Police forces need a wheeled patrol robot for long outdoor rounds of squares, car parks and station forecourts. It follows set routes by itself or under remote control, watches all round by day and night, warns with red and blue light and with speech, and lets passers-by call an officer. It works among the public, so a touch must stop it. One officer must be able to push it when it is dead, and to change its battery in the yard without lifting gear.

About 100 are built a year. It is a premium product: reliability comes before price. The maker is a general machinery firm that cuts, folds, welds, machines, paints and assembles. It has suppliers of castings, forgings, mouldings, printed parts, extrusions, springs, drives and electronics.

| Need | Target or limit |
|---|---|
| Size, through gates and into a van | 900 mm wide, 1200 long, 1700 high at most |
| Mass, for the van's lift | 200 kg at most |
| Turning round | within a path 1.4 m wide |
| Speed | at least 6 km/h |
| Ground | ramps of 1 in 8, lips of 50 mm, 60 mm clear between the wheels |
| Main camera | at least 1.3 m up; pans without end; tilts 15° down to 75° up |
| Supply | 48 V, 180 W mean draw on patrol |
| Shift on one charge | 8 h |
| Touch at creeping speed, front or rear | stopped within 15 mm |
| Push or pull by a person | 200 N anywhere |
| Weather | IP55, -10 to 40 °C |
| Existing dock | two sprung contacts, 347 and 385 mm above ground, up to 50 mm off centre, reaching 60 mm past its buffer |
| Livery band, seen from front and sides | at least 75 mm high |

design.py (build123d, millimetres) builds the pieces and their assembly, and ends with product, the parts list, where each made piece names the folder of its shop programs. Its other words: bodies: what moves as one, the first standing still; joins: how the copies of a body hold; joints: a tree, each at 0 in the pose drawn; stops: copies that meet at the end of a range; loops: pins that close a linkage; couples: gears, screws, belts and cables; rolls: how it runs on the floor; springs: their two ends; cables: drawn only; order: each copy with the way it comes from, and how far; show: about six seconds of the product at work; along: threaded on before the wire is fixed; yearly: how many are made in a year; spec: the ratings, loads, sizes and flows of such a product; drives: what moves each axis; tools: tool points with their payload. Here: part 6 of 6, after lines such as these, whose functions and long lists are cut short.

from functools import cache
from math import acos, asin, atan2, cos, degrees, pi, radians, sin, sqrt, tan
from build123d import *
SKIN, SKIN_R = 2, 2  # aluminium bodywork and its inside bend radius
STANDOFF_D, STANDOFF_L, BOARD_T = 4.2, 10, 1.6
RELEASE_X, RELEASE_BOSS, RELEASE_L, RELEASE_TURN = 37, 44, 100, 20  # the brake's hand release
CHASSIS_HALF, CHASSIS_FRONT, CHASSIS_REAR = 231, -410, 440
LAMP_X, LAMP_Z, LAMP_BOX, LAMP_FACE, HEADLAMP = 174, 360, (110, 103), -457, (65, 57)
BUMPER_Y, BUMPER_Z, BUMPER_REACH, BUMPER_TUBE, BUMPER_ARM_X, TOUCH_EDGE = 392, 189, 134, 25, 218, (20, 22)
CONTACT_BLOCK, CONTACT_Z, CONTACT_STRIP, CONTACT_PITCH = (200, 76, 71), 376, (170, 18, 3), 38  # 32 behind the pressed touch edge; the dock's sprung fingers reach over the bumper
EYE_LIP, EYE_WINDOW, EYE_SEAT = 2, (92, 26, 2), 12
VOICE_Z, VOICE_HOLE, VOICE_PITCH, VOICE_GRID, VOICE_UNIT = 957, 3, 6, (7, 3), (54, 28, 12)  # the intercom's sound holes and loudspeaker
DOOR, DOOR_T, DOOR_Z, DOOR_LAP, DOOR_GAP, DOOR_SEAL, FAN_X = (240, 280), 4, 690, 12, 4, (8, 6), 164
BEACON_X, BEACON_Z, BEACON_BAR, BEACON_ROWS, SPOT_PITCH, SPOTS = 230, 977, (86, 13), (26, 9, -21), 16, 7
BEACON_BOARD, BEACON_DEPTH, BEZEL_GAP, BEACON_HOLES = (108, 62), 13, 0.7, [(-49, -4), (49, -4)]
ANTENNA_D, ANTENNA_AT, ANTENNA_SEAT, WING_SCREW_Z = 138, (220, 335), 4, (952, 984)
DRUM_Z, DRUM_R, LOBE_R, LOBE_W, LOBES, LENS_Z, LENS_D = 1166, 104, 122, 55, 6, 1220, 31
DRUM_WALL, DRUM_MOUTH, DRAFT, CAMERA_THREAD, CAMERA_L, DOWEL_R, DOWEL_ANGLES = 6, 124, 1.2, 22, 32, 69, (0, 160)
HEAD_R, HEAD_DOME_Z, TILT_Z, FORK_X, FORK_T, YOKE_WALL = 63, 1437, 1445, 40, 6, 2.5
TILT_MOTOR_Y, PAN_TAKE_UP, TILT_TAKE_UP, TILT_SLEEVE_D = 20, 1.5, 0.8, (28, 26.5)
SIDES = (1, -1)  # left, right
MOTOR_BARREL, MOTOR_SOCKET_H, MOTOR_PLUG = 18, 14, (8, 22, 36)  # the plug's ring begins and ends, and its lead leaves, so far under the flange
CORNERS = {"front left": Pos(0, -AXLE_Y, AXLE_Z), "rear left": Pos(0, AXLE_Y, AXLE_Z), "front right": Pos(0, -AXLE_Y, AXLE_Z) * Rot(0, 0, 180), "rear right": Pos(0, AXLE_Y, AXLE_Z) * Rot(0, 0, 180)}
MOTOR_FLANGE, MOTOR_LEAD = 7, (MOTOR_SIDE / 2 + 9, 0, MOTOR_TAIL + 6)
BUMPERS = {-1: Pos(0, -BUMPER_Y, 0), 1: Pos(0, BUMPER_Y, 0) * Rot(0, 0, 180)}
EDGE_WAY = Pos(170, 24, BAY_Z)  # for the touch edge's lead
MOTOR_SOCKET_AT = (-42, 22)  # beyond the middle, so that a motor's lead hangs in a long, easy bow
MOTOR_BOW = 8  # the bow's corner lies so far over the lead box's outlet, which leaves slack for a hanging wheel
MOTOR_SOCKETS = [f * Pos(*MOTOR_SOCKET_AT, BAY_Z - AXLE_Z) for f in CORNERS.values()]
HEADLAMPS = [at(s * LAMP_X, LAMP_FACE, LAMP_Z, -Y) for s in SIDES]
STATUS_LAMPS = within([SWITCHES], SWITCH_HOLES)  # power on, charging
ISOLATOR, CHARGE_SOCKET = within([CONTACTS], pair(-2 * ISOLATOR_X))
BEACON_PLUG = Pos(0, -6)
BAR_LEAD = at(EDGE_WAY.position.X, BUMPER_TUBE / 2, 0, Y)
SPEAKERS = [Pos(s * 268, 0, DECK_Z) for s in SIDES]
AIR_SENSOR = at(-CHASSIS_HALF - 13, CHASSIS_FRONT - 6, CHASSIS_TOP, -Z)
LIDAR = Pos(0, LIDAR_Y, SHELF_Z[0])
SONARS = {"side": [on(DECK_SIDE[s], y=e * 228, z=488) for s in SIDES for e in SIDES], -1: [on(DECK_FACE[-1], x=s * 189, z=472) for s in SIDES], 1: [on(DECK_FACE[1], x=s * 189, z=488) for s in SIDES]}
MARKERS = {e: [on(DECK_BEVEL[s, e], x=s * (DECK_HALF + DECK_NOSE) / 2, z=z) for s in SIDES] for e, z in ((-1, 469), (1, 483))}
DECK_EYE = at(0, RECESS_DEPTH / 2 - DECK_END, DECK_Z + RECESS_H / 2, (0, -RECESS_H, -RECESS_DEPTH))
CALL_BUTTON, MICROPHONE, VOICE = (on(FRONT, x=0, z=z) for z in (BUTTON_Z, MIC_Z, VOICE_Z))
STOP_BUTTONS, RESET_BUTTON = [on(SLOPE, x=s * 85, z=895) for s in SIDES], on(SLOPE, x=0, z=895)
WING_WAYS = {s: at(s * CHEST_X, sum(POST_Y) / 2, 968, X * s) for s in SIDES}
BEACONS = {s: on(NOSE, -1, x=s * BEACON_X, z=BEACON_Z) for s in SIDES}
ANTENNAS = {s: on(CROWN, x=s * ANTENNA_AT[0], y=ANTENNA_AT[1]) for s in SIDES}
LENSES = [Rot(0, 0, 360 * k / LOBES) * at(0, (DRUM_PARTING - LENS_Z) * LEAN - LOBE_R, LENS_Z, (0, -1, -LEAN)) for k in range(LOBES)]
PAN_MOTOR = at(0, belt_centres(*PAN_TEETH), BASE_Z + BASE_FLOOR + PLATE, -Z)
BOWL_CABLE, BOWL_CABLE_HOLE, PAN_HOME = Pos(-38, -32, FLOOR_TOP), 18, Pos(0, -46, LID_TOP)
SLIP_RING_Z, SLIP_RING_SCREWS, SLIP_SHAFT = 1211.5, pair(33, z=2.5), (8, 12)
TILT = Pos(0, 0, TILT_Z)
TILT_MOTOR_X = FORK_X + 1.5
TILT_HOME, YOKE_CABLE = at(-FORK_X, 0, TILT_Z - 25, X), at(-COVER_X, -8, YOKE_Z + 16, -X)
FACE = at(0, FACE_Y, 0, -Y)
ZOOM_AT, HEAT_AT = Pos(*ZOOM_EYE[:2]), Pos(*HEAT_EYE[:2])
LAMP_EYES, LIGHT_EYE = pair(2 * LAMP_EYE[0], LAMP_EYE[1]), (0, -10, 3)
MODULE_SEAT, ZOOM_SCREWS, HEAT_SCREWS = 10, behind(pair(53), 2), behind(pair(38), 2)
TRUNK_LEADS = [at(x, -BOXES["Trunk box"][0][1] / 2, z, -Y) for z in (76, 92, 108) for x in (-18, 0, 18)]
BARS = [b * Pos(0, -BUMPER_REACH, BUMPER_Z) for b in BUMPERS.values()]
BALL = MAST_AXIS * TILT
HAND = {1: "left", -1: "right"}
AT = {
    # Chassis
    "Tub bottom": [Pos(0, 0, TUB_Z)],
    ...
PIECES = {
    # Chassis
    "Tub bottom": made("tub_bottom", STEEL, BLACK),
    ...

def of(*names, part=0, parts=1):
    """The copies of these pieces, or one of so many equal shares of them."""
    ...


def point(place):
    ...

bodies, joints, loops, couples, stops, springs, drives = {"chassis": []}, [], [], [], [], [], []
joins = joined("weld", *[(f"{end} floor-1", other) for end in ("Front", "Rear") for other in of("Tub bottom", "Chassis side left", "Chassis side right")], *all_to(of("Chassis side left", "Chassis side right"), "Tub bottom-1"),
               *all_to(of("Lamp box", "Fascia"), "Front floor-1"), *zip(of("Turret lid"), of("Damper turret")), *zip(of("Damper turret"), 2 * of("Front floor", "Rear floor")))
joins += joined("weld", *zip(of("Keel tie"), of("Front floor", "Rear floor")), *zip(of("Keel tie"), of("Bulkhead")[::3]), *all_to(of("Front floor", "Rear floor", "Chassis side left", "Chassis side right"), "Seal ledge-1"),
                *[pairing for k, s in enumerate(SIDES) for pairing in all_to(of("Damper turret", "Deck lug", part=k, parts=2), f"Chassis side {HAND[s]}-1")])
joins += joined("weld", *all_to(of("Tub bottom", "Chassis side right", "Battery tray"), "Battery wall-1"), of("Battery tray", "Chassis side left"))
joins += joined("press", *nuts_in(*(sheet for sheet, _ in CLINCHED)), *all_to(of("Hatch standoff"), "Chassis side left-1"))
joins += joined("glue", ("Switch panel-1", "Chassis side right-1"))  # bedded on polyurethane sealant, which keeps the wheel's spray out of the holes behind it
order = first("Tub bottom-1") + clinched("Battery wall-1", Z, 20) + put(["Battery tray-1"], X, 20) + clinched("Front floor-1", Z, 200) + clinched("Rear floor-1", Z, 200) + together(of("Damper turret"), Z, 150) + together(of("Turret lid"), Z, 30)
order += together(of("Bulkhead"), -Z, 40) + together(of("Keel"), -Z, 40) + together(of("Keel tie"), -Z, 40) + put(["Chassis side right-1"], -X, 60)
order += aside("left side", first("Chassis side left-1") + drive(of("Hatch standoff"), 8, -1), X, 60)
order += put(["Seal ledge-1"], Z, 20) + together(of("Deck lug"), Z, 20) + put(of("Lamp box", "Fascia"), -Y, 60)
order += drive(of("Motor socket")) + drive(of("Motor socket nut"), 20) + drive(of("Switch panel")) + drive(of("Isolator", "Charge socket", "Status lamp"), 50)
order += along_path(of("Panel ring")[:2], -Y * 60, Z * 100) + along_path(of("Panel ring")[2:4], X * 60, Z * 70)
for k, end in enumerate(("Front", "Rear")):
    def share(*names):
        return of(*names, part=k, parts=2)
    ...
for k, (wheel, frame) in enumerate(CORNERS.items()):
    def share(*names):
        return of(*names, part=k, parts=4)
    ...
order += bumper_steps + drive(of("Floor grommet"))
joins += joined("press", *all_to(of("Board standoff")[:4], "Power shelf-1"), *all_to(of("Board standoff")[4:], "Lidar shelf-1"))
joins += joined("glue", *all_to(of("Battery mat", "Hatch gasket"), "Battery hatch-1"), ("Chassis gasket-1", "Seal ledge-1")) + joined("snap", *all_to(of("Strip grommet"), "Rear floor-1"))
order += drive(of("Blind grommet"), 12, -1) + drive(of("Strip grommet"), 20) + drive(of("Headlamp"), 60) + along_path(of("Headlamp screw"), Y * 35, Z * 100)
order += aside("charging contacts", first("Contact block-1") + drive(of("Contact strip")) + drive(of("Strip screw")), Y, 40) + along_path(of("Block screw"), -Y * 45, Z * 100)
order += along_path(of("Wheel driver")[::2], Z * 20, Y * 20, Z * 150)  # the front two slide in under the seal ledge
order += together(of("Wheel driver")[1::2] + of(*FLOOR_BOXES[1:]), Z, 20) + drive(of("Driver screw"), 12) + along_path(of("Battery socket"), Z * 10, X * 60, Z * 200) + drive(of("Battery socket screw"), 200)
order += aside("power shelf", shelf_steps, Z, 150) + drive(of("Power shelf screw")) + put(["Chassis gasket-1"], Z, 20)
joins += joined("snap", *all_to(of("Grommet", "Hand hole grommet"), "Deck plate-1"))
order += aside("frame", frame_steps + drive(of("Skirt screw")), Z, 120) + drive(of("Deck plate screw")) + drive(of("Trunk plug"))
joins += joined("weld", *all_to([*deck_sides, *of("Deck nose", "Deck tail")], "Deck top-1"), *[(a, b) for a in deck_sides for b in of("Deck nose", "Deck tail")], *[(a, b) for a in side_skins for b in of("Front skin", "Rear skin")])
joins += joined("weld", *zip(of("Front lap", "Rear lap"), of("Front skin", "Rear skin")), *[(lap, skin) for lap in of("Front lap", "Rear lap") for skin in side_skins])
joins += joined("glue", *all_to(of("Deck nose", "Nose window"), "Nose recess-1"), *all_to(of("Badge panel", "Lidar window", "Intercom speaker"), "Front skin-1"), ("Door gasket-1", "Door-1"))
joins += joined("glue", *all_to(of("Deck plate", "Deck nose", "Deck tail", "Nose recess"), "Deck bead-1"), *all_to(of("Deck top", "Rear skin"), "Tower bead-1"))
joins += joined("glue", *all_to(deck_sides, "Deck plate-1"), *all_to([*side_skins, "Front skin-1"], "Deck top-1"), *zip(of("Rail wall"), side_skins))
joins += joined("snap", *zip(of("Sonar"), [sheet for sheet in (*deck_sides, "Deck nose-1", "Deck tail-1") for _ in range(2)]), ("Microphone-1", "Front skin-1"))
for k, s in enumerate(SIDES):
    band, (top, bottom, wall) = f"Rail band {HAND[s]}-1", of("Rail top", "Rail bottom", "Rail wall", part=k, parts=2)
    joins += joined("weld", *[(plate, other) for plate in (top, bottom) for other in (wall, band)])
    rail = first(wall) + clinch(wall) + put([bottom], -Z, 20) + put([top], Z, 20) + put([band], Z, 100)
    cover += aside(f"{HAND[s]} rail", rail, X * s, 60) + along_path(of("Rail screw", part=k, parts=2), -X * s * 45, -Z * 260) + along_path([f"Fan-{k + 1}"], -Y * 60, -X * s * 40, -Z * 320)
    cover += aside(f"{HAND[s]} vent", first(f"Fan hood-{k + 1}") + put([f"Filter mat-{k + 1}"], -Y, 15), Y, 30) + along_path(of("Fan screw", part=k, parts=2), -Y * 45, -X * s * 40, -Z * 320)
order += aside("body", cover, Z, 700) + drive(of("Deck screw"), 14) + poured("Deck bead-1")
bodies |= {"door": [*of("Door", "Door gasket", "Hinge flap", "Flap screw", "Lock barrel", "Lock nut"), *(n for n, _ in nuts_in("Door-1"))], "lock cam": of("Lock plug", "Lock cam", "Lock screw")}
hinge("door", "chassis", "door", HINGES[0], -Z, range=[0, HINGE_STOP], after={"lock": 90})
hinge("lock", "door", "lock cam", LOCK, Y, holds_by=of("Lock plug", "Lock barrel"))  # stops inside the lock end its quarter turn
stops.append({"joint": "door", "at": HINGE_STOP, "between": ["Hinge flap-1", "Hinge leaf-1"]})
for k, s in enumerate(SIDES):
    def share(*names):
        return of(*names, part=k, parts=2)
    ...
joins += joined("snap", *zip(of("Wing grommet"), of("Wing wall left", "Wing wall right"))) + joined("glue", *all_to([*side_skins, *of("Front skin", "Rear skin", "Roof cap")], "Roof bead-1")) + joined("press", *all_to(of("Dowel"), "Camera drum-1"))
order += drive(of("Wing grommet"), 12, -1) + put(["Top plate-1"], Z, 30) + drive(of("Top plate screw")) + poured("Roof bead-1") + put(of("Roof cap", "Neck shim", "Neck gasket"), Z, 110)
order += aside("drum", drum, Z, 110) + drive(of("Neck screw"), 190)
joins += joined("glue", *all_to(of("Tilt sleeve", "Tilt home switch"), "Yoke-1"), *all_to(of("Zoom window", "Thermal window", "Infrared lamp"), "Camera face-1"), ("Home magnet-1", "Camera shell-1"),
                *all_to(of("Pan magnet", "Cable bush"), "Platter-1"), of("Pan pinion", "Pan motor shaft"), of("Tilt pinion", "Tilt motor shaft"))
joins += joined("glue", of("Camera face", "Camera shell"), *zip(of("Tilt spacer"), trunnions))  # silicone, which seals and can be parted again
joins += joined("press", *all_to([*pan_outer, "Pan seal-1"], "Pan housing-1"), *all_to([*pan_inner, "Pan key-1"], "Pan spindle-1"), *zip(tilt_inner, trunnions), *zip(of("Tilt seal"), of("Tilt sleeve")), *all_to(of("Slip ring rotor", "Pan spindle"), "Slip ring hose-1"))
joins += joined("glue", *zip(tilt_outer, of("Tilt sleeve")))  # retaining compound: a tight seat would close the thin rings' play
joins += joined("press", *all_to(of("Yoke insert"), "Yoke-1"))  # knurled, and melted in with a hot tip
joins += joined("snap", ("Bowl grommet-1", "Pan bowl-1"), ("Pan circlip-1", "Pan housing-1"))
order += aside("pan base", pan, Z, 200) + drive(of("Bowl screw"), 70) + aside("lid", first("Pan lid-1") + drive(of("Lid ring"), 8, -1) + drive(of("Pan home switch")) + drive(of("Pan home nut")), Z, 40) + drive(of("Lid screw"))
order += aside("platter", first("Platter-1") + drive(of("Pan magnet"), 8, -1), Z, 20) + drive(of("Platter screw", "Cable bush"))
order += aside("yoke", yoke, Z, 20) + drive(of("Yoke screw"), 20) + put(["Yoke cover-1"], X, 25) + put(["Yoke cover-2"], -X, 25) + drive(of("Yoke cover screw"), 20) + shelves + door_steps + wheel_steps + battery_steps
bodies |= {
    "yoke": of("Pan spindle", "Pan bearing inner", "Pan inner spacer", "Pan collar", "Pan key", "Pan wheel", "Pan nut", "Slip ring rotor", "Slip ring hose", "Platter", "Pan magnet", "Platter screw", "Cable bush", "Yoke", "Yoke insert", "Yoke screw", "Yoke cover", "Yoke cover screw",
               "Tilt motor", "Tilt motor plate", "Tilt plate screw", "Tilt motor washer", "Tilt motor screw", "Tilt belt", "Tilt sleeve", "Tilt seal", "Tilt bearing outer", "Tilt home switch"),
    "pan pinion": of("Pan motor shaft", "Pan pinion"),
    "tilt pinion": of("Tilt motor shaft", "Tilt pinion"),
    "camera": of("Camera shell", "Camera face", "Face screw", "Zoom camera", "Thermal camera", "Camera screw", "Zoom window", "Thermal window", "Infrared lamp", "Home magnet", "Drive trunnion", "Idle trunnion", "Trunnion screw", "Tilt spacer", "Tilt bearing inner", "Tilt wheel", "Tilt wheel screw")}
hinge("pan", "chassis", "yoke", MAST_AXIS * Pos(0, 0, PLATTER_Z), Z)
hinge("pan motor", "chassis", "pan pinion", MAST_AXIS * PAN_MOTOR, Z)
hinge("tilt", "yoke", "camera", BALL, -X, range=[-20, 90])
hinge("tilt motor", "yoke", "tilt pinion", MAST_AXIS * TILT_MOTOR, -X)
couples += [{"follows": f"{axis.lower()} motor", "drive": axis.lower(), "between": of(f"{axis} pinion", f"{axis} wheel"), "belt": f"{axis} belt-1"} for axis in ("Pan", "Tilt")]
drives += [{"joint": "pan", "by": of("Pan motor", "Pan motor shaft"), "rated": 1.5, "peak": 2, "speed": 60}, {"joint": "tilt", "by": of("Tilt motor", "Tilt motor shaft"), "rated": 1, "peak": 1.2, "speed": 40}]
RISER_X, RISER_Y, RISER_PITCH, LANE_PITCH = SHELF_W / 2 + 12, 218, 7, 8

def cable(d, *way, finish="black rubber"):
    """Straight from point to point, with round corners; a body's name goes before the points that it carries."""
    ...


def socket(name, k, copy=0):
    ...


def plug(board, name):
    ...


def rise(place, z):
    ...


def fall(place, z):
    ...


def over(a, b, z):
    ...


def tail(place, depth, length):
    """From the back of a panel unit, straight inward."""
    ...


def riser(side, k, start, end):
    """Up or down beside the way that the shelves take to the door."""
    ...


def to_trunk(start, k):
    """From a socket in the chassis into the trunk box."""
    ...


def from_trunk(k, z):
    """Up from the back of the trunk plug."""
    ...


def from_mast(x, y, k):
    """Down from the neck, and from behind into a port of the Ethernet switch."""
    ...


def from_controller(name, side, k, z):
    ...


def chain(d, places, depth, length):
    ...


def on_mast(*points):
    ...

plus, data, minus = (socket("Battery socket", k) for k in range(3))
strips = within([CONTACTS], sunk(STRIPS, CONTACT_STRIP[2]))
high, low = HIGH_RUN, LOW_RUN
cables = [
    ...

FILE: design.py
    cable(8, *tail(ISOLATOR * Pos(0, -5), 40, 55), (70, 320, 412), *fall(socket("Contactor", 0), 412), finish="red rubber"),
    cable(8, *over(minus, socket("Contactor", 2), 395)),
    cable(6, *tail(strips[0], 0, 151), *fall(socket("Charge relay", 2), strips[0].position.Z), finish="red rubber"),
    cable(6, *tail(strips[1], 0, 127), (-60, 300, 378), *fall(socket("Charge relay", 1), 378)),
    cable(7, *tail(CHARGE_SOCKET, 30, 40), (-110, 320, CONTACT_Z), *fall(socket("Charge relay", 0), CONTACT_Z)),
    *[cable(3, *tail(lamp, 30, 90), *fall(end, lamp.position.Z)) for lamp, end in zip(STATUS_LAMPS, (socket("Converter 24 V", 3), socket("Charge relay", 3)))],
    cable(6, *over(socket("Charge relay", 3), socket("Main fuse", 1), 356), finish="red rubber"),
    cable(6, *over(socket("Charge relay", 4), socket("Contactor", 2), 420)),
    cable(4, *over(socket("Charge relay", 0), socket("Safety relay", 1), 398), finish="yellow rubber"),
    cable(6, *over(socket("Contactor", 3), socket("Brake chopper", 4), 388), finish="orange rubber"),
    cable(6, *over(socket("Contactor", 0), socket("Converter fuse", 2), 392), finish="red rubber"),
    cable(6, *over(socket("Converter fuse", 0), socket("Converter 24 V", 6), 368)),
    cable(6, *over(socket("Converter 24 V", 5), socket("Converter 12 V", 6), 360)),
    cable(6, *over(socket("Converter 12 V", 0), plug("Power board", "supply"), 360), finish="red rubber"),
    cable(5, *over(socket("Converter 24 V", 4), socket("Safety relay", 6), 395)),
    cable(4, *over(plug("Power board", "head motors"), socket("Safety relay", 0), 386)),
    cable(4, *over(socket("Safety relay", 8), socket("Contactor", 4), 404), finish="yellow rubber"),
    *[cable(5, *to_trunk(start, k)) for k, start in enumerate([*(plug("Power board", way) for way in ("controller", "video", "lidar", "mast")), socket("Converter 24 V", 1), socket("Converter 24 V", 2)])],
    cable(7, *to_trunk(socket("Safety relay", 3), 6), finish="yellow rubber"),
    cable(5, *to_trunk(data, 7), finish="violet rubber"),
    cable(5, *rise(data, 372), (-100, -170, 372), *fall(socket("Wheel driver", 3, 0), 372), finish="violet rubber"),
    *[cable(5, *over(socket("Wheel driver", 1, a), socket("Wheel driver", 3, b), 372), finish="violet rubber") for a, b in ((0, 2), (2, 3), (3, 1))],
    cable(5, *tail(HEADLAMPS[0], CHASSIS_FRONT - LAMP_FACE, 40), (120, -340, 422), (138, -100, 422), *tail(AT["Trunk box"][0] * TRUNK_LEADS[8], -50, 55)),
    *chain(5, HEADLAMPS, CHASSIS_FRONT - LAMP_FACE, 22),
    # From the trunk plug
    *[cable(5, *from_trunk(k, low), *fall(socket(name, way), low)) for k, (name, way) in enumerate((("Computer", 6), ("Router", 3), ("Audio unit", 3)))],
    cable(5, *from_trunk(3, high - 12), *fall(socket("Ethernet switch", 8), high - 12)),
    cable(5, *from_trunk(4, high), *fall(socket("Image processor", 7), high)),
    cable(5, *from_trunk(5, high + 8), *fall(LIDAR * Pos(8, 78, 10), high + 8), LIDAR * Pos(8, 51, 10)),
    *[cable(5, *from_trunk(6 + k, high - 44 + 7 * k), *fall(plug("Controller board", name), high - 44 + 7 * k)) for k, name in enumerate(("supply", "CAN", "headlamps", "stop"))],
    cable(5, *from_trunk(10, 850), *tail(STOP_BUTTONS[0], 47, 26)[::-1], finish="yellow rubber"),
    cable(4, *from_trunk(12, 515), *tail(SONARS[1][0], 18, 30)[::-1], finish="yellow rubber"),
    *chain(5, STOP_BUTTONS, 47, 20),
    cable(4, *tail(STOP_BUTTONS[0], 47, 14), *tail(RESET_BUTTON, 32, 29)[::-1]),
    # In the tower and the deck
    cable(5, *rise(socket("Ethernet switch", 9), high - 12), *fall(LIDAR * Pos(-8, 78, 10), high - 12), LIDAR * Pos(-8, 51, 10), finish="blue rubber"),
    cable(5, *over(socket("Ethernet switch", 12), socket("Image processor", 5), high - 12), finish="blue rubber"),
    *[cable(5, *rise(socket("Ethernet switch", port), high + 7 * k), *riser(-1, k, high + 7 * k, low), *fall(socket(name, 2), low), finish="blue rubber") for k, (name, port) in enumerate((("Computer", 10), ("Router", 11), ("Audio unit", 13)))],
    cable(4, *from_controller("computer", -1, 3, low), *fall(socket("Computer", 1), low)),
    cable(4, *tail(DECK_EYE, EYE_SEAT + 16, 10), (0, -280, 481), *riser(-1, 4, 481, low), *fall(socket("Computer", 3), low)),
    cable(4, *tail(CALL_BUTTON, 32, 20), (0, -150, 870), *fall(plug("Controller board", "call"), 870)),
    cable(3, *tail(MICROPHONE, 10, 20), (-30, -150, 880), *riser(-1, -1, 850, low), *fall(socket("Audio unit", 1), low)),
    cable(3, *tail(VOICE, SKIN + VOICE_UNIT[2], 20), (-40, -140, 890), *riser(-1, -1, 860, low), *fall(socket("Audio unit", 1), low)),
    cable(4, *from_controller("markers", 1, 3, 483), *tail(MARKERS[1][0], 0, 80)[::-1]),
    *chain(4, [MARKERS[1][0], *MARKERS[-1], MARKERS[1][1]], 0, 80),
    cable(4, *from_controller("sensors", 1, 4, 495), *tail(SONARS[1][0], 18, 45)[::-1]),
    *chain(4, [SONARS[1][0], *SONARS["side"][:2], *SONARS[-1], *SONARS["side"][:1:-1], SONARS[1][1]], 18, 45),
    cable(4, *tail(AIR_SENSOR, 12, 24), *tail(SONARS[-1][1], 18, 34)[::-1]),
]
for k, (wheel, frame) in enumerate(CORNERS.items()):
    inboard, (lead_z, _, lead_x) = 4 * (k // 2), MOTOR_LEAD
    cables += [cable(9, *rise(socket("Contactor", 1 + 4 * (k % 2 == 0)), 398 + 6 * k), *fall(socket("Wheel driver", 2, k), 398 + 6 * k), finish="orange rubber"),
               cable(6, *over(socket("Safety relay", (9, 2, 7, 4)[k]), socket("Wheel driver", 4 - inboard, k), 426), finish="yellow rubber"),
               cable(8, *over(socket("Wheel driver", inboard, k), MOTOR_SOCKETS[k] * Pos(0, 0, MOTOR_SOCKET_H), 362)),
               cable(8, MOTOR_SOCKETS[k] * Pos(0, 0, -MOTOR_PLUG[2]), frame * Pos(*MOTOR_SOCKET_AT, lead_z + MOTOR_BOW), f"{wheel} carrier", frame * Pos(RELEASE_X, 0, lead_z), frame * Pos(lead_x, 0, lead_z))]
for bumper, bar, way in zip(BUMPERS.values(), BARS, (11, 5)):
    x, y, _ = EDGE_WAY.position
    cables.append(cable(3.5, bar * BAR_LEAD * Pos(0, 0, -BUMPER_TUBE), *[bumper * Pos(*p) for p in ((x, -25, BUMPER_Z), (x, y, 260), (x, y, 350), (x - 70, y, 350), (x - 70, y + 40, 416))], *fall(socket("Safety relay", way), 416)))
for k, s in enumerate(SIDES):
    _, way_y, way_z = WING_WAYS[s].position
    cables += [cable(5, *rise(plug("Controller board", f"{HAND[s]} beacon"), way_z), (s * RISER_X, way_y - 4, way_z), (s * BEACON_X, way_y - 4, way_z), *tail(BEACONS[s] * BEACON_PLUG, BEACON_DEPTH + BOARD_T, 30)[::-1]),
               cable(4, *rise(socket("Audio unit", 2 + 2 * s), low - 16), *riser(s, 5, low - 16, 466), (s * 200, RISER_Y, 466), (s * 200, 0, 466), SPEAKERS[k] * Pos(-s * 23, 0, 26)),
               cable(3, *rise(plug("Controller board", "fans"), high - 56), (s * RISER_X, 300, high - 56), (s * RISER_X, 300, DOOR_Z), (s * (FAN_X - 30), 300, DOOR_Z))]
    for j, end in enumerate((socket("Router", 5 - 5 * k), socket("Router", 4 - 3 * k), socket("Computer", 7 - 7 * k))):  # 5G, Wi-Fi, satellites
        y, z = way_y + 3, way_z + 4 * (j - 1)
        cables.append(cable(3, *tail(ANTENNAS[s] * Pos(3.5 * (j - 1), 0), 14, 30), (s * ANTENNA_AT[0], y, z), (s * RISER_X, y, z), *riser(s, j - 4 + 3 * (s > 0), 860, low), *fall(end, low)))
for k, lens in enumerate(LENSES):
    lane = Rot(0, 0, 360 * k / LOBES) * Pos(0, -13, 0)
    cables.append(cable(3.5, *on_mast(*tail(lens, CAMERA_L, 24), lane * Pos(0, -28, 1160), lane * Pos(0, 0, 1120)), *from_mast(lane.position.X, lane.position.Y, k), finish="blue rubber"))
way_x, way_y, _ = BOWL_CABLE.position
yoke_way, slip_tail, slip_top = YOKE_CABLE.position, SLIP_RING_Z - 26, SLIP_RING_Z + SLIP_SHAFT[1]
zoom, thermal = (TILT * FACE * place * Pos(0, 0, -MODULE_SEAT - depth) for place, depth in ((ZOOM_AT, 50), (HEAT_AT, 26)))
cables += [
    cable(4.5, *from_trunk(11, 900), *on_mast((4, 0, 1010), (4, 0, 1120), (way_x - 2.5, way_y, 1200), (way_x - 2.5, way_y, 1304), (10, -62, 1304)), *fall(plug("Head board", "supply"), 1304)),
    cable(4, *rise(plug("Head board", "slip ring"), 1312), *on_mast((58, -50, 1312), (10, -70, 1312), (way_x + 2.5, way_y, 1312), (way_x + 2.5, way_y, slip_tail - 20), (3, 0, slip_tail - 20), (3, 0, slip_tail))),
    cable(4, *on_mast((-4, 0, slip_tail)), *from_mast(-4, 0, LOBES), finish="blue rubber"),
    cable(3, *rise(plug("Head board", "pan motor"), 1316), *on_mast((44, PAN_MOTOR.position.Y, 1316), (14, PAN_MOTOR.position.Y, 1316))),
    cable(2.5, *rise(plug("Head board", "home"), 1298), *on_mast((34, -36, 1298), *tail(PAN_HOME, 18, 26)[::-1])),
    cable(3, *on_mast("yoke", (-1.5, 1.7, slip_top), (-1.5, 1.7, 1356), (-20, -4, 1366), (-36, 0, 1366), (-36, TILT_MOTOR_Y, 1366), (TILT_MOTOR_X - 65, TILT_MOTOR_Y, 1366))),
    cable(2, *on_mast("yoke", (1.9, 1.5, slip_top), (1.9, 1.5, yoke_way.Z + 3), (-30, yoke_way.Y, yoke_way.Z + 3), (-58, yoke_way.Y, yoke_way.Z + 3), *tail(TILT_HOME, 10, 8)[::-1])),
    cable(3, *on_mast("yoke", (0, -2, slip_top), (0, -2, yoke_way.Z - 1), (-30, yoke_way.Y, yoke_way.Z - 1), (-56, yoke_way.Y, yoke_way.Z - 1), (-56, 10, TILT_Z - 30), (-56, 0, TILT_Z), "camera",
                      TILT * Pos(-24.5, 0, 0), TILT * Pos(-24.5, 24, 0), *tail(zoom, 0, 14)[::-1])),
    cable(2.5, *on_mast("camera", *tail(thermal, 0, 42), *tail(zoom * Pos(0, -14), 0, 18)[::-1])),
]
cables += [cable(1.5, *on_mast("camera", TILT * FACE * lamp * Pos(0, 0, -9), TILT * FACE * lamp * Pos(0, 0, -MODULE_SEAT - 60), *tail(zoom * Pos(s * 10, -14), 0, 10)[::-1])) for s, lamp in zip(SIDES, LAMP_EYES)]


product = {
    "name": "Police patrol robot",
    "yearly": 100,
    "pieces": PIECES,
    "bodies": bodies,
    "joins": joins,
    "joints": joints,
    "loops": loops,
    "couples": couples,
    "stops": stops,
    "springs": springs,
    "drives": drives,
    "tools": [{"on": "Camera face-1", "at": point(BALL * FACE), "payload_kg": 0.3}],
    "rolls": {"along": [0, -1, 0], "wheels": [[wheel, tyre] for wheel, tyre in zip(CORNERS, of("Tyre"))]},
    "cables": cables,
    "order": order,
    "show": [{"move": {"roll": 700, "pan": -60}, "seconds": 2}, {"move": {"pan": 70, "tilt": 60}, "seconds": 1.5}, {"light": True, "seconds": 0.5},
             {"move": {"roll": 1200, "pan": 200, "tilt": -20}, "seconds": 1.5}, {"move": {"pan": 360, "tilt": 0}, "seconds": 1.5}],
    "spec": {"size": [800, 1117, 1500], "grams": 164000, "volts": 48, "watts": 180, "ip": 55, "run_hours": 8},
}
